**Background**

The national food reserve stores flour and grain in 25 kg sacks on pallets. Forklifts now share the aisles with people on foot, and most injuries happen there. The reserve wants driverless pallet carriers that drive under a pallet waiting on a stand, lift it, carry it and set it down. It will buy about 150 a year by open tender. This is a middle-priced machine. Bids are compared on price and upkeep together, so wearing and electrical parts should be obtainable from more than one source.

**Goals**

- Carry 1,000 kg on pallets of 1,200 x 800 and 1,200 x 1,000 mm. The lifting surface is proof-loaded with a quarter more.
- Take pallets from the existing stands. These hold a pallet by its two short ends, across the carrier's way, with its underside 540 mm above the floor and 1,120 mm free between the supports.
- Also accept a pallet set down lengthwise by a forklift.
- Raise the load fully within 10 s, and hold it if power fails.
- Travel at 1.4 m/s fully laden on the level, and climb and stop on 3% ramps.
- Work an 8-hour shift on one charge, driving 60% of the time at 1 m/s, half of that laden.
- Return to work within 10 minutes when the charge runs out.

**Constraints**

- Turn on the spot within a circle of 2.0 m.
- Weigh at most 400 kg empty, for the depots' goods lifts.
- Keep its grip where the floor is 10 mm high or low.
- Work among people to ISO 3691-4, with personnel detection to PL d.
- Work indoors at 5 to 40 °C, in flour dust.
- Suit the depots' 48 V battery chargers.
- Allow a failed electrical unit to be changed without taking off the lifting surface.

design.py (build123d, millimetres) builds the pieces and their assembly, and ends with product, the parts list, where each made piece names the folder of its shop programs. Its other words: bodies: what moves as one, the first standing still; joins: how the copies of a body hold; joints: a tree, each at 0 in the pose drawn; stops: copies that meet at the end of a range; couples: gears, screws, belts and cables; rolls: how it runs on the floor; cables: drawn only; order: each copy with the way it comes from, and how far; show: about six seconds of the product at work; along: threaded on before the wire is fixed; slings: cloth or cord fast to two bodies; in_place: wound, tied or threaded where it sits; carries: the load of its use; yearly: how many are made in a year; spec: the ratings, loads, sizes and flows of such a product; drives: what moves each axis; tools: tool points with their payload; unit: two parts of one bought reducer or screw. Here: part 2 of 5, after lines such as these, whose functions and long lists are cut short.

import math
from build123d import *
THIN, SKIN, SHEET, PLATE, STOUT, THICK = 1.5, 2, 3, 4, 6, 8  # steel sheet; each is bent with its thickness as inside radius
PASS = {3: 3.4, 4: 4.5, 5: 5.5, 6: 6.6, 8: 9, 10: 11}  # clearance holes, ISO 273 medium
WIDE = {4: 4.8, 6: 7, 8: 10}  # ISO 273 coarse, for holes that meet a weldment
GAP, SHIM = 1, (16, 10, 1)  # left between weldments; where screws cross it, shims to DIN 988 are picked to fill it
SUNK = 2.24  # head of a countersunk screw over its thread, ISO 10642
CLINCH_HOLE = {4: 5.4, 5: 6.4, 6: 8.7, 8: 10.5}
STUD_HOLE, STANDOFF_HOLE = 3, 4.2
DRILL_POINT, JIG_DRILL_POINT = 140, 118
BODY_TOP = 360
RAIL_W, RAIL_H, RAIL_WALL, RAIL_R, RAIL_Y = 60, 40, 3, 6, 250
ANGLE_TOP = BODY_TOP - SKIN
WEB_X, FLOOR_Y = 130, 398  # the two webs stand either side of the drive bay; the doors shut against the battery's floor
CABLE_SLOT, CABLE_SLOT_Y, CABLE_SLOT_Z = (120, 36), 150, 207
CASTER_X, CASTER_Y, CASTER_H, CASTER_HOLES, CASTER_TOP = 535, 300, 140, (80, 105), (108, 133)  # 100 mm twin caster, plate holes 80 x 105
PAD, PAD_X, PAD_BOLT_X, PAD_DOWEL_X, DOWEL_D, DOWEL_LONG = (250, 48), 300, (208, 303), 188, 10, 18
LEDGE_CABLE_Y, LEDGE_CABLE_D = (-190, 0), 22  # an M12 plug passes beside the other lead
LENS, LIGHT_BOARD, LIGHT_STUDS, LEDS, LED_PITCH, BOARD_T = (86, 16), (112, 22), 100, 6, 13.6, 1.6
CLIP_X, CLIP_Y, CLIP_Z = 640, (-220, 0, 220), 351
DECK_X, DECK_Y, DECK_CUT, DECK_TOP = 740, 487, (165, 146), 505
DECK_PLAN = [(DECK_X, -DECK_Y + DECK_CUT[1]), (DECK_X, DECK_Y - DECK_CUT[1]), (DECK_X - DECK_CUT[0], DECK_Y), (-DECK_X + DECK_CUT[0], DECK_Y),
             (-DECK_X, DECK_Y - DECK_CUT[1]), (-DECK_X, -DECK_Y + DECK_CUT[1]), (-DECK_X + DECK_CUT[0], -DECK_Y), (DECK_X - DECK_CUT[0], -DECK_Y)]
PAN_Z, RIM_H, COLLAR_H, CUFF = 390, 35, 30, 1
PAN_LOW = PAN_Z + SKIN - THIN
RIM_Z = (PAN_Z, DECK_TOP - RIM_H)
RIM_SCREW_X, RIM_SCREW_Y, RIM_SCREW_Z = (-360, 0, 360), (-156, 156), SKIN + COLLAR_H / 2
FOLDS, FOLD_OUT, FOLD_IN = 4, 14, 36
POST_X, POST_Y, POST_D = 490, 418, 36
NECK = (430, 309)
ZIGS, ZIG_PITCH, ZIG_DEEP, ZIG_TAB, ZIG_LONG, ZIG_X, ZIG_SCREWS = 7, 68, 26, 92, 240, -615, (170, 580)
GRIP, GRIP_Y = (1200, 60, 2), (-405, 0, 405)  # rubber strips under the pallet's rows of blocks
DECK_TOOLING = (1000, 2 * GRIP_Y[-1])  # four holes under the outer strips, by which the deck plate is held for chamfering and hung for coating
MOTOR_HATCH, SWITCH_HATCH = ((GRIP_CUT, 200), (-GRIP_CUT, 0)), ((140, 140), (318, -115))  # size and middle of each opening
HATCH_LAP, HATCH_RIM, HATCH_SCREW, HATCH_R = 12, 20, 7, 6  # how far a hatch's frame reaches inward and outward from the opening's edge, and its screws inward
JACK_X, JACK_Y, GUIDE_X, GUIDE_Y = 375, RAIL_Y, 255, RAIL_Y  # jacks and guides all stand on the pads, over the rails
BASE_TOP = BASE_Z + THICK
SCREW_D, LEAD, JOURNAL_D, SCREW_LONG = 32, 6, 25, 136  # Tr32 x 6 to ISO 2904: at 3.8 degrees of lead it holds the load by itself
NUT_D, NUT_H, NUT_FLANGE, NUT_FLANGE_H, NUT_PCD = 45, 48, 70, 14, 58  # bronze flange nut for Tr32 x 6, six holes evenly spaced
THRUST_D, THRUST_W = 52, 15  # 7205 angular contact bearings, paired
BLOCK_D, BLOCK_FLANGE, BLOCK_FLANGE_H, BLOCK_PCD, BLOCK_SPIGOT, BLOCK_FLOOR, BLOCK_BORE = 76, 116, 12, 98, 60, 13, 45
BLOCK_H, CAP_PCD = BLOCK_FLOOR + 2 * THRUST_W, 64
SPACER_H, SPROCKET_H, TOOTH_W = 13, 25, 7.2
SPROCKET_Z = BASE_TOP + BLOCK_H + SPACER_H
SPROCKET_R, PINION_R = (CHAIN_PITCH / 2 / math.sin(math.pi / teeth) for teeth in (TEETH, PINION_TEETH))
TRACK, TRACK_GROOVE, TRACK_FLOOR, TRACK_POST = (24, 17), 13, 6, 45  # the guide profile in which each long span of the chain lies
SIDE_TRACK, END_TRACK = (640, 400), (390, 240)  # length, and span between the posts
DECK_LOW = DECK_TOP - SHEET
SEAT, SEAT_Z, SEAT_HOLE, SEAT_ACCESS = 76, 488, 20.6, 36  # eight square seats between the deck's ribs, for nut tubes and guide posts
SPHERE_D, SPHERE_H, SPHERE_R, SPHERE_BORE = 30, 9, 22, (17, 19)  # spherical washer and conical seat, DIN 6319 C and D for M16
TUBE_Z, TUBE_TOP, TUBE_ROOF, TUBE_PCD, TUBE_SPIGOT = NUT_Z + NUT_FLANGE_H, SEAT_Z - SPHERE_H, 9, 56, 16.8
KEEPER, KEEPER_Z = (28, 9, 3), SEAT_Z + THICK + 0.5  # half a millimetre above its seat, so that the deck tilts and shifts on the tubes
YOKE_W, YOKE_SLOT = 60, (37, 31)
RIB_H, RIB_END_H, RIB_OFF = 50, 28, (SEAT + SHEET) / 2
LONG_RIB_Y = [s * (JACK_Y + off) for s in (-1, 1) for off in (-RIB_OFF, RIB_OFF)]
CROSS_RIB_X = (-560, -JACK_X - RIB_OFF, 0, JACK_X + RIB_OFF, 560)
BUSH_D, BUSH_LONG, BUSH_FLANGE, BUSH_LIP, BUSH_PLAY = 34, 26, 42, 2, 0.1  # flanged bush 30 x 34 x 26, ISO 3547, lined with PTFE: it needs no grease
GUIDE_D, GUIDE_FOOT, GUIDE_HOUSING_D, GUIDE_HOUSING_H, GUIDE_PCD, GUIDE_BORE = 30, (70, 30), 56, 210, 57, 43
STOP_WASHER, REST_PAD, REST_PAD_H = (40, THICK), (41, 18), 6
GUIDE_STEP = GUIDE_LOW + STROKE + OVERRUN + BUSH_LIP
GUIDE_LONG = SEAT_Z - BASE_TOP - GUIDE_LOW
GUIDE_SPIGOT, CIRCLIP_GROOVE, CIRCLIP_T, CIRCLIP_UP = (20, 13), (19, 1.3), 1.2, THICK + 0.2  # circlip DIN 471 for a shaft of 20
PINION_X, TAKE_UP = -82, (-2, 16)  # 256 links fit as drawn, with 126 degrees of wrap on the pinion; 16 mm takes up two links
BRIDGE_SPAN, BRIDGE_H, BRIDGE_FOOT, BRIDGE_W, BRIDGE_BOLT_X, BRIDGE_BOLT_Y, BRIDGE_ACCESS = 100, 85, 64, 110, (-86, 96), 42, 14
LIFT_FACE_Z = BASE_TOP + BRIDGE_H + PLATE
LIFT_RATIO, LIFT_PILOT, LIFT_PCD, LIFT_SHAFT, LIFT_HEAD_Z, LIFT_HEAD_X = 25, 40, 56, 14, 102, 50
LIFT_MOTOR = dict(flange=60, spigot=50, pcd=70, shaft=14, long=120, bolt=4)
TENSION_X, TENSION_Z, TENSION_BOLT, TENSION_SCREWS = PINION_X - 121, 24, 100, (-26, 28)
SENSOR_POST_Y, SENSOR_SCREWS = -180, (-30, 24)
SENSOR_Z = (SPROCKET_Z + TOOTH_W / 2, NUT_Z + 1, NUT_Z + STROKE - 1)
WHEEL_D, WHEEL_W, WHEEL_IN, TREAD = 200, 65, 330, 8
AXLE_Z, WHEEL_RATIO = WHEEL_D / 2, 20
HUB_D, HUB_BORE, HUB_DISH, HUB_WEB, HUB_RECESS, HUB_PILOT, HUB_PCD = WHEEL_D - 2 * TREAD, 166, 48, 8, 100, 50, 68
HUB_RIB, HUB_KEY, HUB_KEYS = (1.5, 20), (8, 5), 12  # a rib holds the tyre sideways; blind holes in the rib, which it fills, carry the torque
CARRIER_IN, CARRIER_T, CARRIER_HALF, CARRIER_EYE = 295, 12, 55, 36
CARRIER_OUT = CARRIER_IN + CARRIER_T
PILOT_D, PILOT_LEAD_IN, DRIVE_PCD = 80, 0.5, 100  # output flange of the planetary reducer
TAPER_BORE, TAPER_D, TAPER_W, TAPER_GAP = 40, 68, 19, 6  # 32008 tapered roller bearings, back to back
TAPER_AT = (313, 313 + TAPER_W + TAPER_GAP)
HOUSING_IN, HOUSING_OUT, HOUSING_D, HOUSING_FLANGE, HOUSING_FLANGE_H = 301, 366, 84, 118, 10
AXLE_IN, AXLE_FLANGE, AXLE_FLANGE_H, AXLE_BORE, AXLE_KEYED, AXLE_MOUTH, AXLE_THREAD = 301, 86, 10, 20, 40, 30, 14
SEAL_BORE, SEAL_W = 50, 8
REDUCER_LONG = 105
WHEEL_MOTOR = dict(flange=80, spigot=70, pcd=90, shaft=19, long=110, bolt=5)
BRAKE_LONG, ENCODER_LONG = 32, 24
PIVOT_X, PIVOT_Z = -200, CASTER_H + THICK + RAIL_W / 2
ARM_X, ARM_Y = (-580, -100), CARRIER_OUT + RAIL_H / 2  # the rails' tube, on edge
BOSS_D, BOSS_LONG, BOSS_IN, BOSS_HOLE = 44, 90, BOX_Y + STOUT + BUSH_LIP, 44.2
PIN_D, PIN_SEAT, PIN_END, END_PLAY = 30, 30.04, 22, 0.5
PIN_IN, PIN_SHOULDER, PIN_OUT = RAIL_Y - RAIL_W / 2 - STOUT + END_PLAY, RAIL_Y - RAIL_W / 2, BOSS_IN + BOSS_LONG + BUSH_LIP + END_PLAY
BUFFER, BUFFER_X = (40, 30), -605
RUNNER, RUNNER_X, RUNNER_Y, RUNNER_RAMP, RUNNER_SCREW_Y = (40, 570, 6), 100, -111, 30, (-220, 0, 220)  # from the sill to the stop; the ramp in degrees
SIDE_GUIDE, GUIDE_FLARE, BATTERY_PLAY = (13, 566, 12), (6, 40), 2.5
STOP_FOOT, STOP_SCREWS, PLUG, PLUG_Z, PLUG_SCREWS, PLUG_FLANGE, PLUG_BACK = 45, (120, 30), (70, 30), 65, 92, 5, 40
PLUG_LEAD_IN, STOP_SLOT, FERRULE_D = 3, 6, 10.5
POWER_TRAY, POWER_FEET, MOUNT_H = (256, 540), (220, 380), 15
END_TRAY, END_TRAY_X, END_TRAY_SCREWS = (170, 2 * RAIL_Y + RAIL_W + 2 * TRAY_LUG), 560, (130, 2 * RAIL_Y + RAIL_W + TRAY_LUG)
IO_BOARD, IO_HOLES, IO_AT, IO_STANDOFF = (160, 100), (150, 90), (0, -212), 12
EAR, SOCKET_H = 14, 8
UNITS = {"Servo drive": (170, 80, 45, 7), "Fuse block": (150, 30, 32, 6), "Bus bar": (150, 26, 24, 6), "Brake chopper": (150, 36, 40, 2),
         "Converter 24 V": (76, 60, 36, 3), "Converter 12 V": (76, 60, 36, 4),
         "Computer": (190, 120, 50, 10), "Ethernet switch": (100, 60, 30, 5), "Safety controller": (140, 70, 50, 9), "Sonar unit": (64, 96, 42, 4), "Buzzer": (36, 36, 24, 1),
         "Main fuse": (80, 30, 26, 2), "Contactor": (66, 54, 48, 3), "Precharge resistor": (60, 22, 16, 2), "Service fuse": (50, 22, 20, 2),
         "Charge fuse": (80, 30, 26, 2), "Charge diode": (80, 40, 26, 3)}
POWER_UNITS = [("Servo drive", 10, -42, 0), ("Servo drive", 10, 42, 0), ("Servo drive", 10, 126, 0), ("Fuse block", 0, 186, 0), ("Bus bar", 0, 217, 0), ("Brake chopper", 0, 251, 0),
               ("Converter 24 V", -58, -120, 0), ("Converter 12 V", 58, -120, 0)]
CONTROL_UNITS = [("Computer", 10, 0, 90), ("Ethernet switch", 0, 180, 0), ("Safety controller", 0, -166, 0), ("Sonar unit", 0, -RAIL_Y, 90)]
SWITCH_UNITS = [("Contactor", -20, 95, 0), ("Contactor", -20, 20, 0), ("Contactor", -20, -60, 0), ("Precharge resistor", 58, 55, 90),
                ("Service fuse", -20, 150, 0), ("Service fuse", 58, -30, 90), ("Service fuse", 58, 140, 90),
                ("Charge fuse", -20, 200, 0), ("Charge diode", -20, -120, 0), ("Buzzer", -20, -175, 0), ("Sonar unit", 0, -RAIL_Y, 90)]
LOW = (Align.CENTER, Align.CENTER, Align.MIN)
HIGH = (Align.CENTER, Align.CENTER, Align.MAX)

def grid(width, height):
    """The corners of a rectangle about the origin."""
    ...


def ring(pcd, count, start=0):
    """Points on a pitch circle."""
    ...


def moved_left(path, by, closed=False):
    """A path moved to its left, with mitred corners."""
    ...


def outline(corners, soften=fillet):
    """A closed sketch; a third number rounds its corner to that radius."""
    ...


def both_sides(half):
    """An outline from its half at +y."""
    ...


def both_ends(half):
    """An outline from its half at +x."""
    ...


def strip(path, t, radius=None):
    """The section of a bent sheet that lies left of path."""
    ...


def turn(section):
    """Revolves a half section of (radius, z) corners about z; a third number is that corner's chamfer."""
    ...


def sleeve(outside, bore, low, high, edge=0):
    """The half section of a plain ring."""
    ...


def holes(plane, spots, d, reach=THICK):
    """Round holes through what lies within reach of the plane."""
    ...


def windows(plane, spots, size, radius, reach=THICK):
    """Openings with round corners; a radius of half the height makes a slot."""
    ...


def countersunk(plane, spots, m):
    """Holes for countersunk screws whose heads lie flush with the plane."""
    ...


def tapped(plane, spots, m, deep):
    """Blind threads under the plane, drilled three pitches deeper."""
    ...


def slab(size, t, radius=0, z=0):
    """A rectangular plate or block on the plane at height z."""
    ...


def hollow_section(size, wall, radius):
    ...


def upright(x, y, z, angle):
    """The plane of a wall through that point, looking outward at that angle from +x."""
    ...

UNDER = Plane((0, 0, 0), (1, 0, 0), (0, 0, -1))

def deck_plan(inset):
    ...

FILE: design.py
def rim_faces(inset):
    """The planes of the screws in the band at -y and in the band at +x, that far inside the rims' outside."""
    plan, slant = deck_plan(inset), math.degrees(math.atan2(*DECK_CUT))
    side = [upright(x, inset - DECK_Y, 0, -90) for x in RIM_SCREW_X]
    for s, angle in ((1, -slant), (-1, slant - 180)):
        side.append(upright(s * (DECK_X - DECK_CUT[0] / 2), DECK_CUT[1] / 2 - DECK_Y, 0, angle).offset(-inset))
    return side, [upright(plan[0][0], y, 0, 0) for y in RIM_SCREW_Y]


def side_band(inset, t, high, screw_z, hole):
    """A band along the deck's side, with a wing across each cut corner; its origin is the middle of the deck's edge."""
    plan = [Vector(x, y + DECK_Y) for x, y in deck_plan(inset)]
    ends = [tip + (root - tip).normalized() * (t / 2) for tip, root in ((plan[5], plan[6]), (plan[0], plan[7]))]
    with BuildPart() as band:
        extrude(strip([(p.X, p.Y) for p in (ends[0], plan[6], plan[7], ends[1])], t), amount=high)
        for face in rim_faces(inset)[0]:
            holes(Pos(0, DECK_Y, 0) * face.location, [(0, screw_z)], hole)
    return band.part


def end_band(inset, t, high, screw_z, hole):
    with BuildPart() as band:
        with Locations((-inset - t / 2, 0, 0)):
            Box(t, 2 * deck_plan(inset)[1][1] - t, high, align=LOW)
        holes(Plane.YZ, [(y, screw_z) for y in RIM_SCREW_Y], hole)
    return band.part


def make_side_rim():
    return side_band(0, SKIN, RIM_H, RIM_SCREW_Z, WIDE[6])


def make_end_rim():
    return end_band(0, SKIN, RIM_H, RIM_SCREW_Z, WIDE[6])


def make_side_collar():
    """The rim squeezes the bellows' cuff onto it"""
    return side_band(SKIN + CUFF, SHEET, COLLAR_H, COLLAR_H / 2, CLINCH_HOLE[6])


def make_end_collar():
    return end_band(SKIN + CUFF, SHEET, COLLAR_H, COLLAR_H / 2, CLINCH_HOLE[6])


def zigzag_screws():
    return [(ZIG_X + x, y) for x, y in grid(*ZIG_SCREWS)]


def make_pan():
    """The fixed floor under the bellows."""
    with BuildPart() as pan:
        extrude(outline([(*p, 4) for p in deck_plan(SKIN + CUFF)]), amount=THIN)
        windows(Plane.XY, [(0, 0)], (2 * NECK[0] - 14, 2 * NECK[1] - 14), 10)
        holes(Plane.XY, grid(2 * POST_X, 2 * POST_Y), WIDE[6])
        holes(Plane.XY, zigzag_screws(), CLINCH_HOLE[6])
    return pan.part


def make_neck():
    """Half of the fence round the lift, between body and pan."""
    with BuildPart() as neck:
        extrude(strip([(0.25, -NECK[1]), (NECK[0], -NECK[1]), (NECK[0], NECK[1]), (0.25, NECK[1])], SKIN), amount=PAN_LOW - BODY_TOP - GAP)
    return neck.part


POST_SECTION = sleeve(POST_D, PASS[6], 0, PAN_LOW - BODY_TOP, 0.5)


def make_post():
    with BuildPart() as post:
        turn(POST_SECTION)
    return post.part


def make_zigzag():
    """The corrugated strip over the control panel, hung under the pan by its two tabs."""
    with BuildPart() as zigzag:
        half = ZIGS * ZIG_PITCH / 2
        waves = [(k * ZIG_PITCH / 2 - half, -SHEET - ZIG_DEEP * (k % 2)) for k in range(2 * ZIGS + 1)]
        extrude(Plane.YZ * strip([(-half - ZIG_TAB, -SHEET), *waves, (half + ZIG_TAB, -SHEET)], SHEET), amount=ZIG_LONG / 2, both=True)
        holes(Plane.XY, grid(*ZIG_SCREWS), PASS[6])
    return zigzag.part


def make_bellows():
    """Pleated to size by a bellows maker; drawn shut."""
    low, high = RIM_H + 0.5, RIM_Z[1] - PAN_Z - 0.5
    step = (high - low - 2) / (2 * FOLDS)
    pleats = [(FOLD_OUT if k % 2 else FOLD_IN, low + 1 + k * step) for k in range(2 * FOLDS + 1)]
    inside = [(SKIN + CUFF, SKIN + 1), (SKIN + CUFF, low - 1), *pleats, (SKIN + CUFF, high + 1), (SKIN + CUFF, DECK_LOW - PAN_Z - 1)]
    section = inside + moved_left(inside, CUFF)[::-1]
    with BuildPart() as bellows:
        with BuildLine() as path:
            Polyline((0, -DECK_Y), DECK_PLAN[-1], *DECK_PLAN[:-1], close=True)
        sweep(Plane.YZ * outline([(inset - DECK_Y, z) for inset, z in section]), path.wire(), transition=Transition.RIGHT)
        faces = [face.location for band in rim_faces(SKIN) for face in band]
        with Locations(*[Rot(0, 0, a) * Pos(0, 0, z - PAN_Z + RIM_SCREW_Z) * face for a in (0, 180) for z in RIM_Z for face in faces]):
            Cylinder(WIDE[6] / 2, 4 * CUFF, mode=Mode.SUBTRACT)
    return bellows.part


def make_deck_plate():
    with BuildPart() as plate:
        extrude(outline([(*p, 4) for p in deck_plan(SKIN + CUFF)]), amount=SHEET)
        holes(Plane.XY, JACKS + GUIDES, SEAT_ACCESS)
        holes(Plane.XY, BRIDGE_BOLTS[2:], BRIDGE_ACCESS)  # the chain is tensioned with the deck on; the other two screws lie under the motor's hatch
        for size, middle in (MOTOR_HATCH, SWITCH_HATCH):
            windows(Plane.XY, [middle], size, HATCH_R)
        holes(Plane.XY, grid(*DECK_TOOLING), PASS[6])
    return plate.part


def rib(half, crossings, slot_z):
    """A rib that hangs from z = 0, cut back at its ends to clear the bellows, and slotted where others cross it"""
    end = half - SKIN - CUFF - SHEET - 8
    with BuildPart() as bar:
        side = both_ends([(end, 0), (end, -RIB_END_H), (end - 40, -RIB_END_H), (end - 130, -RIB_H)])
        extrude(Plane.XZ * outline(side), amount=SHEET / 2, both=True)
        with Locations(*[(x, 0, slot_z) for x in crossings]):
            Box(SHEET + 0.5, 2 * SHEET, RIB_H, mode=Mode.SUBTRACT)
    return bar.part


def make_long_rib():
    """Slotted from above, so that its lower edge, which is in tension between the jacks, runs through."""
    return rib(DECK_X, CROSS_RIB_X, 0)


def make_cross_rib():
    return rib(DECK_Y, LONG_RIB_Y, -RIB_H)


def make_deck_seat():
    """Its hole is drilled after welding, with the other seven."""
    with BuildPart() as seat:
        slab((SEAT, SEAT), THICK, 8)
        holes(Plane.XY, [(0, 0)], SEAT_HOLE)
    return seat.part


def hatch_screws(size):
    return grid(size[0] - 2 * HATCH_SCREW, size[1] - 2 * HATCH_SCREW)


def hatch_lid(size):
    """Lies on its frame, flush with the deck plate."""
    with BuildPart() as lid:
        slab((size[0] - GAP, size[1] - GAP), SHEET, HATCH_R)
        countersunk(Plane.XY.offset(SHEET), hatch_screws(size), 4)
    return lid.part


def hatch_frame(size):
    """Hangs from z = 0 under the deck plate, stiffens the opening's edge and takes the lid's screws."""
    with BuildPart() as frame:
        slab((size[0] + 2 * HATCH_RIM, size[1] + 2 * HATCH_RIM), -THICK, HATCH_R)
        windows(Plane.XY, [(0, 0)], (size[0] - 2 * HATCH_LAP, size[1] - 2 * HATCH_LAP), HATCH_R)
        holes(Plane.XY, hatch_screws(size), 4)
    return frame.part


def make_motor_hatch():
    return hatch_lid(MOTOR_HATCH[0])


def make_switch_hatch():
    return hatch_lid(SWITCH_HATCH[0])


def make_motor_hatch_frame():
    return hatch_frame(MOTOR_HATCH[0])


def make_switch_hatch_frame():
    return hatch_frame(SWITCH_HATCH[0])


def make_grip_strip(long=GRIP[0]):
    with BuildPart() as rubber:
        slab((long, GRIP[1]), GRIP[2], 5)
    return rubber.part


# ================================================================ lift
JACKS = [(-JACK_X, JACK_Y), (-JACK_X, -JACK_Y), (JACK_X, -JACK_Y), (JACK_X, JACK_Y)]
GUIDES = [(-GUIDE_X, GUIDE_Y), (-GUIDE_X, -GUIDE_Y), (GUIDE_X, -GUIDE_Y), (GUIDE_X, GUIDE_Y)]
BASE_BOLTS = [(i * x, j * RAIL_Y) for i in (-1, 1) for j in (-1, 1) for x in PAD_BOLT_X]
BASE_DOWELS = [(-PAD_DOWEL_X, RAIL_Y), (PAD_DOWEL_X, -RAIL_Y)]
BRIDGE_BOLTS = [(PINION_X + x, s * BRIDGE_BOLT_Y) for x in BRIDGE_BOLT_X for s in (-1, 1)]
TENSION_BOLTS = [(TENSION_X + TENSION_SCREWS[0], s * TENSION_SCREWS[1]) for s in (-1, 1)]
SENSOR_BOLTS = [(JACK_X + s * SENSOR_SCREWS[1] / 2, SENSOR_POST_Y - SENSOR_SCREWS[0]) for s in (-1, 1)]
TRACK_POSTS = [*grid(SIDE_TRACK[1], 2 * (JACK_Y + SPROCKET_R)), *[(JACK_X + SPROCKET_R, s * END_TRACK[1] / 2) for s in (-1, 1)]]


def make_lift_base():
    """Carries the whole lift, which is built on it on the bench."""
    with BuildPart() as base:
        x, y, lobe = JACK_X + BLOCK_FLANGE / 2, JACK_Y + BLOCK_FLANGE / 2, JACK_Y - BLOCK_FLANGE / 2
        inner, bar = GUIDE_Y - GUIDE_FOOT[0] / 2 - 3, 22
        nose = [(TENSION_X - 44, 44, 8), (PINION_X - 118, 60, 10), (PINION_X - 98, 80, 10), (PINION_X - 98, inner, 15), (-312, inner, 20), (-332, lobe, 20), (-x, lobe, 30)]
        side = [(-x, y, 56), (-185, y, 10), (-160, RAIL_Y + bar, 20), (160, RAIL_Y + bar, 20), (185, y, 10), (x, y, 56)]
        extrude(outline(both_sides(nose + side)), amount=THICK)
        opening = [(PINION_X + 114, RAIL_Y - bar, 20), (185, RAIL_Y - bar, 20), (205, inner, 20), (312, inner, 20), (345, 180, 20), (345, 130, 10), (405, 130, 10)]
        extrude(outline(both_sides(opening)), amount=THICK, mode=Mode.SUBTRACT)
        windows(Plane.XY, [(PINION_X, 0)], (120, 230), 25)
        holes(Plane.XY, JACKS, BLOCK_SPIGOT + 0.4)
        holes(Plane.XY, [(x + u, y + v) for x, y in JACKS for u, v in ring(BLOCK_PCD, 4, 45)], 8)
        holes(Plane.XY, GUIDES, REST_PAD[1])
        countersunk(UNDER, [(x + u, y + v) for x, y in GUIDES for u, v in ring(GUIDE_PCD, 4, 45)], 6)
        holes(Plane.XY, BASE_BOLTS, WIDE[8])
        holes(Plane.XY, BASE_DOWELS[:1], DOWEL_D + 0.2)
        towards = math.degrees(math.atan2(*BASE_DOWELS[1][::-1]))
        windows(Plane(Location((*BASE_DOWELS[1], 0), towards)), [(0, 0)], (DOWEL_D + 5, DOWEL_D + 0.5), (DOWEL_D + 0.5) / 2)  # the second dowel only clocks it
        holes(Plane.XY, BRIDGE_BOLTS, 8)
        holes(Plane.XY, TENSION_BOLTS + SENSOR_BOLTS, 6)
        holes(Plane.XY, TRACK_POSTS, 5)
    return base.part


BLOCK_SECTION = [(BLOCK_BORE / 2, -4, 0.5), (BLOCK_SPIGOT / 2, -4, 1), (BLOCK_SPIGOT / 2, 0), (BLOCK_FLANGE / 2, 0, 0.5), (BLOCK_FLANGE / 2, BLOCK_FLANGE_H, 0.5), (BLOCK_D / 2, BLOCK_FLANGE_H),
                 (BLOCK_D / 2, BLOCK_H, 0.5), (THRUST_D / 2, BLOCK_H, 0.5), (THRUST_D / 2, BLOCK_FLOOR), (BLOCK_BORE / 2, BLOCK_FLOOR)]


def make_bearing_block():
    with BuildPart() as block:
        turn(BLOCK_SECTION)
        holes(Plane.XY, ring(BLOCK_PCD, 4, 45), PASS[8], BLOCK_FLANGE_H)
        tapped(Plane.XY.offset(BLOCK_H), ring(CAP_PCD, 4), 5, 10)
    return block.part


def make_bearing_cap():
    with BuildPart() as cap:
        turn(sleeve(BLOCK_D + 2, BLOCK_BORE, 0, PLATE))
        holes(Plane.XY, ring(CAP_PCD, 4), PASS[5])
    return cap.part


SPACER_SECTION = sleeve(33, JOURNAL_D + 0.2, 0, SPACER_H, 0.3)


def make_spacer():
    with BuildPart() as spacer:
        turn(SPACER_SECTION)
    return spacer.part


TUBE_H, SPIGOT_H = TUBE_TOP - TUBE_Z, KEEPER_Z - TUBE_Z
TUBE_SECTION = [(NUT_D / 2, 0, 1), (NUT_FLANGE / 2, 0, 0.5), (NUT_FLANGE / 2, TUBE_H, 0.5), (TUBE_SPIGOT / 2, TUBE_H), (TUBE_SPIGOT / 2, SPIGOT_H, 1), (4, SPIGOT_H),
                (4, TUBE_H - TUBE_ROOF), (NUT_D / 2, TUBE_H - TUBE_ROOF)]


def make_nut_tube():
    """Stands on a nut's flange and only pushes: the deck lies on it by a spherical washer, with 1.9 mm of play all round. The screw is greased through its spigot."""
    with BuildPart() as tube:
        turn(TUBE_SECTION)
        tapped(UNDER, ring(NUT_PCD, 6), 6, 14)
        tapped(Plane.XY.offset(TUBE_H), ring(TUBE_PCD, 2, 45), 5, 11)
    return tube.part


def make_yoke():
    """Reaches from a nut tube round the guide post beside it, so that the nut can't turn."""
    with BuildPart() as yoke:
        reach, half = JACK_X - GUIDE_X, YOKE_W / 2
        extrude(outline(both_sides([(-half - 2, half, 12), (reach + half, half, 20)])), amount=SHEET)
        holes(Plane.XY, [(0, 0)], SPHERE_D + 2)
        holes(Plane.XY, ring(TUBE_PCD, 2, 45), PASS[5])
        windows(Plane.XY, [(reach, 0)], YOKE_SLOT, YOKE_SLOT[1] / 2)
    return yoke.part


GUIDE_SECTION = [(GUIDE_BORE / 2, 0, 1), (GUIDE_FOOT[0] / 2, 0, 0.5), (GUIDE_FOOT[0] / 2, GUIDE_FOOT[1], 2), (GUIDE_HOUSING_D / 2, GUIDE_FOOT[1]), (GUIDE_HOUSING_D / 2, GUIDE_HOUSING_H, 1),
                 (BUSH_D / 2, GUIDE_HOUSING_H, 0.5), (BUSH_D / 2, GUIDE_STEP, 0.5), (GUIDE_BORE / 2, GUIDE_STEP)]


def make_guide_housing():
    """The flange of its lower bush is the lift's upper stop; the pad in its foot is the lower one."""
    with BuildPart() as housing:
        turn(GUIDE_SECTION)
        tapped(UNDER, ring(GUIDE_PCD, 4, 45), 6, 15)
    return housing.part


SHAFT_TAP = (10, 23)
GUIDE_POST_SECTION = [(0, 0), (GUIDE_D / 2, 0, 1), (GUIDE_D / 2, GUIDE_LONG, 1), (GUIDE_SPIGOT[0] / 2, GUIDE_LONG), (GUIDE_SPIGOT[0] / 2, GUIDE_LONG + GUIDE_SPIGOT[1], 1.5), (0, GUIDE_LONG + GUIDE_SPIGOT[1])]


def make_guide_post():
    """Ground shafting. Its spigot stands in a deck seat under a circlip, free to tilt a little, so that a welded deck can't cramp it."""
    with BuildPart() as post:
        turn(GUIDE_POST_SECTION)
        tapped(UNDER, [(0, 0)], *SHAFT_TAP)
        groove = GUIDE_LONG + CIRCLIP_UP
        revolve(Plane.XZ * outline(sleeve(GUIDE_D, CIRCLIP_GROOVE[0], groove, groove + CIRCLIP_GROOVE[1])), Axis.Z, mode=Mode.SUBTRACT)
    return post.part


def washer(outside, bore, t):
    with BuildPart() as disc:
        turn(sleeve(outside, bore, 0, t))
    return disc.part


def make_stop_washer():
    return washer(STOP_WASHER[0], PASS[10], STOP_WASHER[1])


def make_rest_pad():
    return washer(*REST_PAD, REST_PAD_H)


def make_motor_bridge():
    """Holds the gearmotor over the chain, and slides in its slots to tension it."""
    with BuildPart() as bridge:
        half, foot = BRIDGE_SPAN / 2, BRIDGE_SPAN / 2 + BRIDGE_FOOT
        extrude(Plane.XZ * strip([(-foot, 0), (-half, 0), (-half, BRIDGE_H), (half, BRIDGE_H), (half, 0), (foot, 0)], PLATE), amount=BRIDGE_W / 2, both=True)
        windows(Plane.XY, [(x - PINION_X - sum(TAKE_UP) / 2, y) for x, y in BRIDGE_BOLTS], (PASS[8] + TAKE_UP[1] - TAKE_UP[0], PASS[8]), PASS[8] / 2)
        holes(Plane.XY.offset(BRIDGE_H), [(0, 0)], LIFT_PILOT + 0.3)
        holes(Plane.XY.offset(BRIDGE_H), ring(LIFT_PCD, 4, 45), PASS[5])
    return bridge.part


def angle_bracket(foot, high, wide, t):
    """An angle whose back lies on x = 0 and whose foot points to -x."""
    extrude(Plane.XZ * strip([(-foot, 0), (0, 0), (0, high)], t), amount=wide / 2, both=True)


def make_tension_lug():
    with BuildPart() as lug:
        angle_bracket(38, 40, 80, PLATE)
        holes(Plane.XY, [(x - TENSION_X, y) for x, y in TENSION_BOLTS], PASS[6])
        holes(Plane.YZ, [(0, TENSION_Z)], CLINCH_HOLE[8])
    return lug.part


def make_sensor_post():
    with BuildPart() as post:
        angle_bracket(42, SENSOR_Z[-1] - BASE_TOP + 18, 46, SHEET)
        holes(Plane.XY, [(SENSOR_SCREWS[0], s * SENSOR_SCREWS[1] / 2) for s in (-1, 1)], PASS[6])
        windows(Plane.YZ, [(0, z - BASE_TOP) for z in SENSOR_Z], (12.5, 18.5), 6)  # each switch is set 3 mm up or down
    return post.part


# ================================================================ rockers, MIG-welded and then bored
def make_carrier():
    """The reducer is piloted in its bore from inside, the axle housing from outside; drawn about the axle."""
    with BuildPart() as carrier:
        half, eye, z = CARRIER_HALF, CARRIER_EYE, PIVOT_Z - AXLE_Z
        edge = [(half, -half, 12), (half, half, 20), (ARM_X[1], z + eye, 30), (PIVOT_X - eye, z + eye, 20), (PIVOT_X - eye, z - eye, 20), (-WEB_X, z - eye, 20), (-half, -half, 12)]
        extrude(outline(edge), amount=CARRIER_T)
        holes(Plane.XY, [(0, 0)], PILOT_D, CARRIER_T)
        holes(Plane.XY, ring(DRIVE_PCD, 4, 45), PASS[8], CARRIER_T)
        holes(Plane.XY, [(PIVOT_X, z)], BOSS_HOLE, CARRIER_T)
        chamfer([e for e in carrier.edges().filter_by(GeomType.CIRCLE) if abs(e.radius - PILOT_D / 2) < 0.01], PILOT_LEAD_IN)
    return carrier.part


def make_rocker_arm():
    """Drawn about the pivot."""
    with BuildPart() as arm:
        extrude(Plane.YZ.offset(ARM_X[0] - PIVOT_X) * hollow_section((RAIL_H, RAIL_W), RAIL_WALL, RAIL_R), amount=ARM_X[1] - ARM_X[0])
        holes(Plane.XZ, [(0, 0)], BOSS_HOLE, RAIL_H)
    return arm.part


BOSS_SECTION = sleeve(BOSS_D, BUSH_D, 0, BOSS_LONG, 0.5)


def make_pivot_boss():
    with BuildPart() as boss:
        turn(BOSS_SECTION)
    return boss.part


def make_rocker_foot():
    """Carries a front caster and the buffer; +y is outward."""
    with BuildPart() as foot:
        x, y = CASTER_TOP[0] / 2, CASTER_TOP[1] / 2
        u, v, r = BUFFER_X + CASTER_X, RAIL_Y - CASTER_Y, BUFFER[0] / 2
        extrude(outline([(x, v - r, 10), (x, y, 10), (-x, y, 10), (-x, v + r + 20, 10), (u - r, v + r, 15), (u - r, v - r, 15)]), amount=THICK)
        holes(Plane.XY, grid(*CASTER_HOLES), 10)
        holes(Plane.XY, [(u, v)], 8)
    return foot.part


PIN_LONG, PIN_STEP = PIN_OUT - PIN_IN, PIN_SHOULDER - PIN_IN
PIN_SECTION = [(0, 0), (PIN_END / 2 - 0.02, 0, 1), (PIN_END / 2 - 0.02, PIN_STEP), (PIN_D / 2, PIN_STEP, 1), (PIN_D / 2, PIN_LONG, 1), (0, PIN_LONG)]


def make_pivot_pin():
    """Ground shafting; one screw draws its shoulder against the lug, the other holds the washer that keeps the rocker on."""
    with BuildPart() as pin:
        turn(PIN_SECTION)
        tapped(UNDER, [(0, 0)], *SHAFT_TAP)
        tapped(Plane.XY.offset(PIN_LONG), [(0, 0)], *SHAFT_TAP)
    return pin.part


def from_face(face, section):
    """A half section whose z was measured from the middle of the robot, measured from that face."""
    return [(c[0], c[1] - face, *c[2:]) for c in section]


CUP_SEAT, CONE_SEAT = TAPER_D - 0.03, TAPER_BORE + 0.02  # ground to N7 and m5
HOUSING_SECTION = from_face(CARRIER_OUT, [
    (CUP_SEAT / 2, HOUSING_IN, 0.5), (PILOT_D / 2 - 0.03, HOUSING_IN, 1), (PILOT_D / 2 - 0.03, CARRIER_OUT), (HOUSING_FLANGE / 2, CARRIER_OUT, 0.5), (HOUSING_FLANGE / 2, CARRIER_OUT + HOUSING_FLANGE_H, 0.5),
    (HOUSING_D / 2, CARRIER_OUT + HOUSING_FLANGE_H), (HOUSING_D / 2, HOUSING_OUT, 0.5), (CUP_SEAT / 2, HOUSING_OUT, 0.5), (CUP_SEAT / 2, TAPER_AT[1]), (TAPER_D / 2 - 3, TAPER_AT[1]),
    (TAPER_D / 2 - 3, TAPER_AT[0] + TAPER_W), (CUP_SEAT / 2, TAPER_AT[0] + TAPER_W)])


def make_axle_housing():
    with BuildPart() as housing:
        turn(HOUSING_SECTION)
        holes(Plane.XY, ring(DRIVE_PCD, 4, 45), PASS[8], HOUSING_FLANGE_H)
    return housing.part


HUB_FACE = WHEEL_IN + HUB_DISH
AXLE_SECTION = from_face(AXLE_IN, [
    (AXLE_BORE / 2, AXLE_IN, 0.5), (TAPER_BORE / 2, AXLE_IN, 1), (TAPER_BORE / 2, AXLE_IN + AXLE_THREAD + 1), (CONE_SEAT / 2, AXLE_IN + AXLE_THREAD + 2),
    (CONE_SEAT / 2, TAPER_AT[1] + TAPER_W), (SEAL_BORE / 2, TAPER_AT[1] + TAPER_W, 1), (SEAL_BORE / 2, HUB_FACE - AXLE_FLANGE_H), (AXLE_FLANGE / 2, HUB_FACE - AXLE_FLANGE_H, 0.5),
    (AXLE_FLANGE / 2, HUB_FACE, 0.5), (HUB_PILOT / 2 - 0.03, HUB_FACE), (HUB_PILOT / 2 - 0.03, HUB_FACE + HUB_WEB, 1), (AXLE_MOUTH / 2, HUB_FACE + HUB_WEB, 0.5),
    (AXLE_MOUTH / 2, AXLE_IN + AXLE_KEYED), (AXLE_BORE / 2, AXLE_IN + AXLE_KEYED)])
KEYS = {14: (5, 5, 3, 16), 19: (6, 6, 3.5, 20), 20: (6, 6, 3.5, 28), 25: (8, 7, 4, 18)}  # by shaft: width, height, depth in the shaft and length, DIN 6885


def keyway_reach(d):
    return d / 2 - KEYS[d][2] + KEYS[d][1] + 0.3


def hub_keyway(d, low, high):
    with Locations((0, 0, low)):
        Box(keyway_reach(d), KEYS[d][0], high - low, align=(Align.MIN, Align.CENTER, Align.MIN), mode=Mode.SUBTRACT)


def make_axle():
    """Runs in its own bearings, so that the reducer's keyed shaft carries torque only."""
    with BuildPart() as axle:
        turn(AXLE_SECTION)
        hub_keyway(AXLE_BORE, 0, AXLE_KEYED)
        holes(Plane.XY.offset(HUB_FACE - AXLE_IN), ring(HUB_PCD, 6, 30), 8, AXLE_FLANGE_H)
    return axle.part


RIB_FROM, RIB_TO = (WHEEL_W - HUB_RIB[1]) / 2, (WHEEL_W + HUB_RIB[1]) / 2
HUB_RIM = [(HUB_D / 2, 0), (HUB_D / 2, RIB_FROM - HUB_RIB[0]), (HUB_D / 2 + HUB_RIB[0], RIB_FROM), (HUB_D / 2 + HUB_RIB[0], RIB_TO), (HUB_D / 2, RIB_TO + HUB_RIB[0]), (HUB_D / 2, WHEEL_W)]
HUB_SECTION = [(HUB_BORE / 2, 0, 1), *HUB_RIM, (HUB_RECESS / 2, WHEEL_W, 3), (HUB_RECESS / 2, HUB_DISH + HUB_WEB), (HUB_PILOT / 2, HUB_DISH + HUB_WEB, 0.5),
               (HUB_PILOT / 2, HUB_DISH, 0.5), (HUB_BORE / 2, HUB_DISH, 4)]


def hub_keys():
    """The floors of the blind holes in the hub's rib, looking outward."""
    floor = HUB_D / 2 + HUB_RIB[0] - HUB_KEY[1]
    return [upright(x, y, WHEEL_W / 2, 360 * k / HUB_KEYS) for k, (x, y) in enumerate(ring(2 * floor, HUB_KEYS))]


def peg():
    """What the drill takes out for one of them, and the tyre fills."""
    r, top = HUB_KEY[0] / 2, HUB_KEY[1] + 1
    with BuildPart() as plug:
        turn([(0, -r / math.tan(math.radians(JIG_DRILL_POINT / 2))), (r, 0), (r, top), (0, top)])
    return plug.part


def make_wheel_hub():
    with BuildPart() as hub:
        turn(HUB_SECTION)
        holes(Plane.XY.offset(HUB_DISH), ring(HUB_PCD, 6, 30), PASS[8])
        with Locations(*hub_keys()):
            add(peg(), mode=Mode.SUBTRACT)
    return hub.part


def make_tyre():
    """Polyurethane, moulded onto the hub's rim, which is masked from the paint; its pegs key it there, and the crown is its draft."""
    with BuildPart() as tyre:
        crown = WHEEL_D / 2
        revolve(Plane.XZ * outline([(crown - 1, 0, 3), (crown, WHEEL_W / 2), (crown - 1, WHEEL_W, 3), *HUB_RIM[::-1]]), Axis.Z)
        with Locations(*hub_keys()):
            add(peg())
    return tyre.part

def unit_screws(layout):
    """Where the units of one tray are screwed down."""
    spots = [Pos(x, y, 0) * Rot(0, 0, angle) * Pos(s * (UNITS[name][0] + EAR) / 2, 0, 0) for name, x, y, angle in layout for s in (-1, 1)]
    return [(p.position.X, p.position.Y) for p in spots]


IO_SPOTS = [(IO_AT[0] + x, IO_AT[1] + y) for x, y in grid(*IO_HOLES)]


def make_power_tray():
    with BuildPart() as tray:
        slab(POWER_TRAY, SHEET, 10)
        holes(Plane.XY, grid(*POWER_FEET), WIDE[6])
        holes(Plane.XY, unit_screws(POWER_UNITS), CLINCH_HOLE[4])
        holes(Plane.XY, IO_SPOTS, STANDOFF_HOLE)
    return tray.part


def end_tray(layout):
    with BuildPart() as tray:
        slab(END_TRAY, SHEET, 10)
        holes(Plane.XY, grid(*END_TRAY_SCREWS), WIDE[6])
        holes(Plane.XY, unit_screws(layout), CLINCH_HOLE[4])
    return tray.part


def make_control_tray():
    return end_tray(CONTROL_UNITS)


def make_switch_tray():
    return end_tray(SWITCH_UNITS)


def make_runner():
    """The battery is laid on two of these at the sill, and slides in on them."""
    with BuildPart() as runner:
        half, high = RUNNER[1] / 2, RUNNER[2]
        ramp = high / math.tan(math.radians(RUNNER_RAMP))
        extrude(Plane.YZ * outline([(-half, 0), (half, 0), (half, high), (ramp - half, high)]), amount=RUNNER[0] / 2, both=True)
        countersunk(Plane.XY.offset(high), [(0, y) for y in RUNNER_SCREW_Y], 5)
    return runner.part


def make_battery_guide():
    """Its edge at +x leads the pack to the socket; it is flared at both ends, and so serves either side."""
    with BuildPart() as guide:
        x, y = SIDE_GUIDE[0] / 2, SIDE_GUIDE[1] / 2
        extrude(outline(both_sides([(-x, y), (x - GUIDE_FLARE[0], y), (x, y - GUIDE_FLARE[1])])), amount=SIDE_GUIDE[2])
        holes(Plane.XY, [(0, y) for y in RUNNER_SCREW_Y], PASS[4])
        countersunk(Plane.XY.offset(SIDE_GUIDE[2]), [(0, y) for y in RUNNER_SCREW_Y], 4)
    return guide.part


STOP_SPOTS = [(-STOP_SCREWS[1], s * STOP_SCREWS[0] / 2) for s in (-1, 1)]


def make_battery_stop():
    """Carries the socket that the battery plugs into as it slides home; its slots let it be set against the pack."""
    with BuildPart() as stop:
        angle_bracket(STOP_FOOT, PLUG_Z + 30, STOP_SCREWS[0] + 30, SHEET)
        windows(Plane.XY, STOP_SPOTS, (PASS[6] + STOP_SLOT, PASS[6]), PASS[6] / 2)
        windows(Plane.YZ, [(0, PLUG_Z)], (PLUG[0] + 1, PLUG[1] + 1), 4)
        holes(Plane.YZ, [(s * PLUG_SCREWS / 2, PLUG_Z) for s in (-1, 1)], CLINCH_HOLE[5])
    return stop.part


def make_battery_latch():
    """Comes off by two thumb screws, which stay in it."""
    with BuildPart() as latch:
        angle_bracket(STOP_FOOT, 40, STOP_SCREWS[0] + 30, SHEET)
        holes(Plane.XY, STOP_SPOTS, FERRULE_D)
    return latch.part


LENS_FLANGE, LENS_PROUD, LENS_WALL = 2, 4, 1.8


def make_lens():
    """A hollow bar with a raised window over each LED; z = 0 is the inside of the belt's wall."""
    with BuildPart() as lens:
        slab(LIGHT_BOARD, -LENS_FLANGE, 3)
        with BuildSketch():
            RectangleRounded(*LENS, 2)
        extrude(amount=LENS_PROUD, taper=2)
        with BuildSketch(Plane.XY.offset(LENS_PROUD)):
            with GridLocations(LED_PITCH, 0, LEDS, 1):
                RectangleRounded(LED_PITCH - 3, LENS[1] - 3, 2)
        extrude(amount=0.5, taper=10)
        with BuildSketch(Plane.XY.offset(-LENS_FLANGE)):
            RectangleRounded(LENS[0] - 2 * LENS_WALL, LENS[1] - 2 * LENS_WALL, 1)
        extrude(amount=LENS_FLANGE + LENS_PROUD - LENS_WALL, taper=2, mode=Mode.SUBTRACT)
        fillet(lens.edges().filter_by_position(Axis.Z, LENS_PROUD - LENS_WALL - 0.01, LENS_PROUD - LENS_WALL + 0.01), 0.6)
        holes(Plane.XY, [(-LIGHT_STUDS / 2, 0), (LIGHT_STUDS / 2, 0)], PASS[3])
    return lens.part


BOARD_HOLE = 3.2


def make_light_board():
    with BuildPart() as board:
        slab(LIGHT_BOARD, BOARD_T)
        holes(Plane.XY, [(-LIGHT_STUDS / 2, 0), (LIGHT_STUDS / 2, 0)], BOARD_HOLE)
    return board.part


def make_io_board():
    with BuildPart() as board:
        slab(IO_BOARD, BOARD_T)
        holes(Plane.XY, grid(*IO_HOLES), BOARD_HOLE)
    return board.part


# ================================================================ standard parts
def hexagon(across, low, high, mode=Mode.ADD):
    with BuildSketch(Plane.XY.offset(low)) as sketch:
        RegularPolygon(across / 2, 6, major_radius=False)
    extrude(sketch.sketch, amount=high - low, mode=mode)


def make_cap_screw(m, long):
    head, key = {3: (5.5, 2.5), 4: (7, 3), 5: (8.5, 4), 6: (10, 5), 8: (13, 6), 10: (16, 8)}[m]
    with BuildPart() as screw:
        turn([(0, -long), (m / 2, -long, m / 10), (m / 2, 0), (head / 2, 0), (head / 2, m, m / 12), (0, m)])
        hexagon(key, 0.45 * m, m, Mode.SUBTRACT)
    return screw.part


def make_button_screw(m, long):
    head, key = {4: (7.6, 2.5), 5: (9.5, 3), 6: (10.5, 4), 8: (14, 5)}[m]
    high, rim = 0.55 * m, 0.08 * m
    with BuildPart() as screw:
        with BuildSketch(Plane.XZ):
            with BuildLine():
                Polyline((0.2 * head, high), (0, high), (0, -long), (m / 2, -long), (m / 2, 0), (head / 2, 0), (head / 2, rim))
                RadiusArc((head / 2, rim), (0.2 * head, high), -0.6 * head)
            make_face()
        revolve(axis=Axis.Z)
        hexagon(key, 0.2 * m, high, Mode.SUBTRACT)
    return screw.part


def make_sunk_screw(m, long):
    with BuildPart() as screw:
        turn([(0, -long), (m / 2, -long, m / 10), (m / 2, (m - SUNK * m) / 2), (SUNK * m / 2, 0), (0, 0)])
        hexagon({3: 2, 4: 2.5, 5: 3, 6: 4}[m], -0.44 * m, 0, Mode.SUBTRACT)
    return screw.part


def make_hex_bolt(m, long, across, high):
    with BuildPart() as bolt:
        Cylinder(m / 2, long, align=HIGH)
        hexagon(across, 0, high)
    return bolt.part


def make_thumb_screw():
    """Captive in a ferrule, which is clinched into the sheet; its spring and knurl are left undrawn"""
    with BuildPart() as screw:
        turn([(0, -10), (3, -10, 0.6), (3, 0.1 - SHEET), (FERRULE_D / 2 + 0.04, 0.1 - SHEET), (FERRULE_D / 2 + 0.04, 0), (7, 0), (7, 6), (12, 6, 0.5), (12, 15, 1), (0, 15)])
    return screw.part


def make_knurled_screw():
    with BuildPart() as screw:
        turn([(0, -10), (2, -10, 0.4), (2, 0), (4, 0), (4, 6), (6, 6, 0.3), (6, 10, 0.3), (0, 10)])
    return screw.part


def make_circlip():
    with BuildPart() as clip:
        with BuildSketch():
            with Locations((-0.5, 0)):
                Circle(CIRCLIP_GROOVE[0] / 2 + 2.1)
            with Locations(*[(CIRCLIP_GROOVE[0] / 2 + 1.5, s * 3) for s in (-1, 1)]):
                Circle(2.4)
                Circle(1, mode=Mode.SUBTRACT)
            Circle(CIRCLIP_GROOVE[0] / 2, mode=Mode.SUBTRACT)
            Rectangle(GUIDE_D, 2, align=(Align.MIN, Align.CENTER), mode=Mode.SUBTRACT)
        extrude(amount=CIRCLIP_T)
    return clip.part


SPHERE_Z = 24  # the centre of the washer's sphere above the underside of its seat


def make_conical_seat():
    with BuildPart() as seat:
        cone = lambda r: SPHERE_Z - SPHERE_R / math.cos(math.radians(30)) + r * math.tan(math.radians(30))
        bore, mouth = SPHERE_BORE[1] / 2, SPHERE_D / 2 - 2
        turn([(bore, 0), (SPHERE_D / 2, 0), (SPHERE_D / 2, cone(mouth)), (mouth, cone(mouth)), (bore, cone(bore))])
    return seat.part


def make_spherical_washer():
    with BuildPart() as ball:
        turn(sleeve(SPHERE_D, SPHERE_BORE[0], 0, SPHERE_H))
        with Locations((0, 0, SPHERE_Z)):
            Sphere(SPHERE_R, mode=Mode.INTERSECT)
    return ball.part


def make_hex_spacer():
    with BuildPart() as spacer:
        hexagon(8, 0, TRACK_POST)
        Cylinder(2.5, THICK, align=HIGH)
        holes(Plane.XY.offset(TRACK_POST), [(0, 0)], 5, 12)
    return spacer.part


def make_nut(m, across, high):
    with BuildPart() as nut:
        hexagon(across, 0, high)
        Cylinder(m / 2, high, align=LOW, mode=Mode.SUBTRACT)
    return nut.part


def make_clinch_nut(m):
    """Its knurled ring and the undercut into which the sheet flows are left undrawn"""
    body, high = {4: (7.9, 2), 5: (8.7, 2), 6: (11, 4), 8: (12.7, 5.5)}[m]
    with BuildPart() as nut:
        turn([(m / 2, -0.9), (CLINCH_HOLE[m] / 2, -0.9), (CLINCH_HOLE[m] / 2, 0), (body / 2, 0), (body / 2, high), (m / 2, high)])
    return nut.part


def make_pin(d, long):
    with BuildPart() as pin:
        turn([(0, 0), (d / 2, 0, d / 10 if d > 3 else 0), (d / 2, long, d / 10), (0, long)])
    return pin.part


def make_lock_nut(m, outside, high):
    """Slotted shaft nut. It lies inside a bore, where no key reaches its side, and so is locked by a patch to DIN 267-28, which is left undrawn"""
    with BuildPart() as nut:
        turn([(m / 2, 0), (outside / 2 - 3, 0), (outside / 2, 2), (outside / 2, high), (m / 2, high)])
        with PolarLocations(outside / 2, 4):
            Box(4, 5, high, align=LOW, mode=Mode.SUBTRACT)
    return nut.part


def make_key(d):
    """Parallel key along z, as it lies in a shaft of that diameter on the z axis."""
    wide, high, deep, long = KEYS[d]
    with BuildPart() as key:
        with BuildSketch(Plane.YZ.offset(d / 2 - deep)):
            SlotOverall(long, wide, rotation=90)
        extrude(amount=high)
    return key.part


def shaft_keyway(d, z):
    with Locations((0, 0, z)):
        add(make_key(d), mode=Mode.SUBTRACT)


def make_grommet(t):
    """Edge strip round a cable slot, on a plate that lies from z = 0 up."""
    with BuildPart() as grommet:
        for grow, low, high in ((5, -1.5, 0), (0, 0, t), (5, t, t + 1.5)):
            with BuildSketch(Plane.XY.offset(low)):
                SlotOverall(CABLE_SLOT[0] + grow, CABLE_SLOT[1] + grow)
            extrude(amount=high - low)
        windows(Plane.XY, [(0, 0)], (CABLE_SLOT[0] - 3, CABLE_SLOT[1] - 3), (CABLE_SLOT[1] - 3) / 2, 2 * t)
    return grommet.part


def make_cable_clip():
    """Sticks under a sheet at z = 0; the cables lie along y."""
    with BuildPart() as clip:
        slab((28, 28), -1.5, 3)
        slab((24, 8), -13)
        windows(Plane.XZ, [(0, CLIP_Z - ANGLE_TOP)], (20, 9), 3)
    return clip.part


def make_cable_bush():
    """Lines a hole through the end plate and the ledge's wall."""
    with BuildPart() as bush:
        r, wall = LEDGE_CABLE_D / 2, 2 * PLATE
        turn([(r - 3, -2), (r + 3, -2), (r + 3, 0), (r, 0), (r, wall), (r + 3, wall), (r + 3, wall + 2), (r - 3, wall + 2)])
    return bush.part


# ================================================================ bearings and seals
def make_flanged_bush():
    """As it sits in its bore; z = 0 is the underside of the flange."""
    with BuildPart() as bush:
        bore, seat, end = (GUIDE_D + BUSH_PLAY) / 2, BUSH_D / 2 + 0.03, BUSH_LIP - BUSH_LONG
        turn([(bore, end), (seat, end, 0.6), (seat, 0), (BUSH_FLANGE / 2, 0), (BUSH_FLANGE / 2, BUSH_LIP), (bore, BUSH_LIP, 1)])
    return bush.part


def make_thrust_inner():
    with BuildPart() as inner:
        turn(sleeve(34, JOURNAL_D, 0, THRUST_W, 0.5))
    return inner.part


def make_thrust_outer():
    with BuildPart() as outer:
        turn([(17.05, 0.3), (21.5, 0.3), (21.5, 0), (THRUST_D / 2, 0, 0.5), (THRUST_D / 2, THRUST_W, 0.5), (21.5, THRUST_W), (21.5, THRUST_W - 0.3), (17.05, THRUST_W - 0.3)])
    return outer.part


def make_taper_cone():
    """Inner ring with its rollers; the large end is at z = 0."""
    with BuildPart() as cone:
        turn([(TAPER_BORE / 2, 0, 0.5), (25, 0), (25, 2), (31.6, 3), (28, TAPER_W - 1), (23, TAPER_W - 1), (23, TAPER_W), (TAPER_BORE / 2, TAPER_W)])
    return cone.part


def make_taper_cup():
    with BuildPart() as cup:
        turn([(31.3, 4.5), (TAPER_D / 2, 4.5), (TAPER_D / 2, TAPER_W, 0.5), (27.8, TAPER_W)])
    return cup.part


def make_shaft_seal():
    with BuildPart() as seal:
        inner, outer = SEAL_BORE / 2, TAPER_D / 2 + 0.1
        turn([(inner, 1), (inner + 2, 1), (inner + 2.5, SEAL_W - 2), (outer - 2, SEAL_W - 2), (outer - 2, 0), (outer, 0), (outer, SEAL_W), (inner + 1, SEAL_W), (inner, 3)])
    return seal.part


def make_cap(bore, deep):
    with BuildPart() as cap:
        skirt = bore / 2 + 0.12
        turn([(0, 1.5), (skirt + 4, 1.5, 1), (skirt + 4, 0), (skirt, 0), (skirt, -deep, 0.5), (skirt - 1.2, -deep), (skirt - 1.2, 0), (0, 0)])
    return cap.part


# ================================================================ servo motors and reducers; a motor's face is z = 0 and its shaft points to +z
PLUG_OUT, MOTOR_KEY_Z = 12, 18


def motor_socket(radius, z, d):
    """A keyed round socket that looks along +y."""
    with Locations(Plane.XZ.offset(2 - radius)), Locations((0, z)):
        Cylinder(d / 2, PLUG_OUT + 2, align=HIGH)
        with Locations((d / 2, 0)):
            Box(2, 2, PLUG_OUT + 2, align=HIGH)


def motor_ports(motor):
    """Where the power, brake and encoder leads plug in."""
    r, long = motor["flange"] / 2 - 1, motor["long"]
    return [(0, r + PLUG_OUT, z) for z in (16 - long, -long - BRAKE_LONG / 2, -long - BRAKE_LONG - ENCODER_LONG / 2)]


def make_stator(motor):
    r, long, bore = motor["flange"] / 2 - 1, motor["long"], motor["shaft"] / 2 + 0.05
    with BuildPart() as stator:
        turn([(bore, 3), (motor["spigot"] / 2 - 0.02, 3, 0.5), (motor["spigot"] / 2 - 0.02, 0), (r, 0), (r, -long), (5.05, -long), (5.05, 10 - long), (0.55 * r, 10 - long), (0.55 * r, -10), (bore, -10)])
        with BuildSketch():
            RectangleRounded(motor["flange"], motor["flange"], 4)
            Circle(r - 1, mode=Mode.SUBTRACT)
        extrude(amount=-8)
        holes(Plane.XY, ring(motor["pcd"], 4, 45), PASS[motor["bolt"]])
        motor_socket(r, motor_ports(motor)[0][2], 18)
    return stator.part


def make_rotor(motor):
    core, long, shaft = 0.55 * (motor["flange"] / 2 - 1) - 0.5, motor["long"], motor["shaft"] / 2
    tail = -long - BRAKE_LONG - ENCODER_LONG / 2
    with BuildPart() as rotor:
        turn([(0, 30), (shaft, 30, 0.5), (shaft, -10.1), (core, -10.1), (core, 10.1 - long), (5, 10.1 - long), (5, tail), (0, tail)])
        shaft_keyway(motor["shaft"], MOTOR_KEY_Z)
    return rotor.part


def make_brake(motor):
    """Spring-applied; 24 V lifts it."""
    r = motor["flange"] / 2 - 1
    with BuildPart() as brake:
        turn([(5.05, 0), (r, 0, 1), (r, -BRAKE_LONG, 1), (5.05, -BRAKE_LONG)])
        motor_socket(r, -BRAKE_LONG / 2, 12)
    return brake.part


def make_encoder(motor):
    r = motor["flange"] / 2 - 1
    with BuildPart() as encoder:
        turn([(5.05, 0), (r, 0, 1), (r, -ENCODER_LONG, 3), (0, -ENCODER_LONG), (0, -ENCODER_LONG / 2 - 1), (5.05, -ENCODER_LONG / 2 - 1)])
        motor_socket(r, -ENCODER_LONG / 2, 14)
    return encoder.part


MOTOR_THREAD, INPUT_BEARING_Z = 12, 18


def motor_seat(face, motor):
    """The pilot, the room for the coupling with its bearing, and the threads where a motor bolts on; the face looks at the motor."""
    holes(face, [(0, 0)], motor["spigot"], 4)
    holes(face, [(0, 0)], motor["shaft"] + 14.1, 45)
    holes(face.offset(-INPUT_BEARING_Z), [(0, 0)], motor["shaft"] + 22.1, 4.05)
    holes(face, ring(motor["pcd"], 4, 45), motor["bolt"], MOTOR_THREAD)


def make_coupling(motor, long):
    """A reducer's input, a keyed slip fit on the motor's shaft; drawn from the motor's face."""
    shaft = motor["shaft"] / 2
    with BuildPart() as coupling:
        turn([(shaft + 0.02, 5, 0.5), (shaft + 7, 5), (shaft + 7, 40), (6, 40), (6, long), (0, long), (0, 31), (shaft + 0.02, 31)])
        turn(sleeve(2 * shaft + 22, 2 * shaft + 14, INPUT_BEARING_Z - 4, INPUT_BEARING_Z + 4))
        hub_keyway(motor["shaft"], 5, 31)
    return coupling.part


REDUCER_FLANGE_H, OUTPUT_LONG, OUTPUT_KEY_Z = 14, 42, 24


def make_wheel_reducer():
    with BuildPart() as case:
        turn([(0, 4), (PILOT_D / 2 - 0.02, 4, 0.5), (PILOT_D / 2 - 0.02, 0), (43, 0), (43, -REDUCER_LONG + 15), (0, -REDUCER_LONG + 15)])
        slab((90, 90), -REDUCER_FLANGE_H, 5)
        slab((WHEEL_MOTOR["flange"],) * 2, 15, 4, -REDUCER_LONG)
        holes(Plane.XY, ring(DRIVE_PCD, 4, 45), 8, REDUCER_FLANGE_H)
        holes(Plane.XY, [(0, 0)], 25.1, 20)
        holes(Plane.XY.offset(-40), [(0, 0)], 62.2, 22)
        motor_seat(UNDER.offset(REDUCER_LONG), WHEEL_MOTOR)
    return case.part


def make_wheel_reducer_output():
    """Planet carrier and keyed shaft; the sun gear runs in its hollow."""
    with BuildPart() as output:
        turn([(0, OUTPUT_LONG), (AXLE_BORE / 2 - 0.02, OUTPUT_LONG, 1), (AXLE_BORE / 2 - 0.02, 5), (12.5, 5), (12.5, -18.1), (31, -18.1), (31, -61.9), (6.1, -61.9), (6.1, -40), (0, -40)])
        shaft_keyway(AXLE_BORE, OUTPUT_KEY_Z)
    return output.part


LIFT_INPUT = upright(-LIFT_HEAD_X, 0, LIFT_HEAD_Z, 180)
PINION_KEY_Z = SPROCKET_Z + SPROCKET_H / 2 - LIFT_FACE_Z
LIFT_TIP, LIFT_TIP_THREAD = SPROCKET_Z + 0.5 - LIFT_FACE_Z, 12.5  # the shaft ends inside the pinion, in a centre thread to DIN 332


def make_lift_reducer():
    """Right-angle planetary; its output points down from z = 0."""
    with BuildPart() as case:
        turn([(0, -3), (LIFT_PILOT / 2, -3, 0.5), (LIFT_PILOT / 2, 0), (33, 0), (33, LIFT_HEAD_Z - 30), (0, LIFT_HEAD_Z - 30)])
        with Locations((33 - (LIFT_HEAD_X + 33) / 2, 0, LIFT_HEAD_Z)):
            Box(LIFT_HEAD_X + 33, 66, 62)
        holes(Plane.XY, ring(LIFT_PCD, 4, 45), 5, MOTOR_THREAD)
        holes(Plane.XY, [(0, 0)], 17.1, LIFT_HEAD_Z + 13)
        holes(Plane.XY.offset(42), [(0, 0)], 48, 22)
        motor_seat(LIFT_INPUT, LIFT_MOTOR)
    return case.part
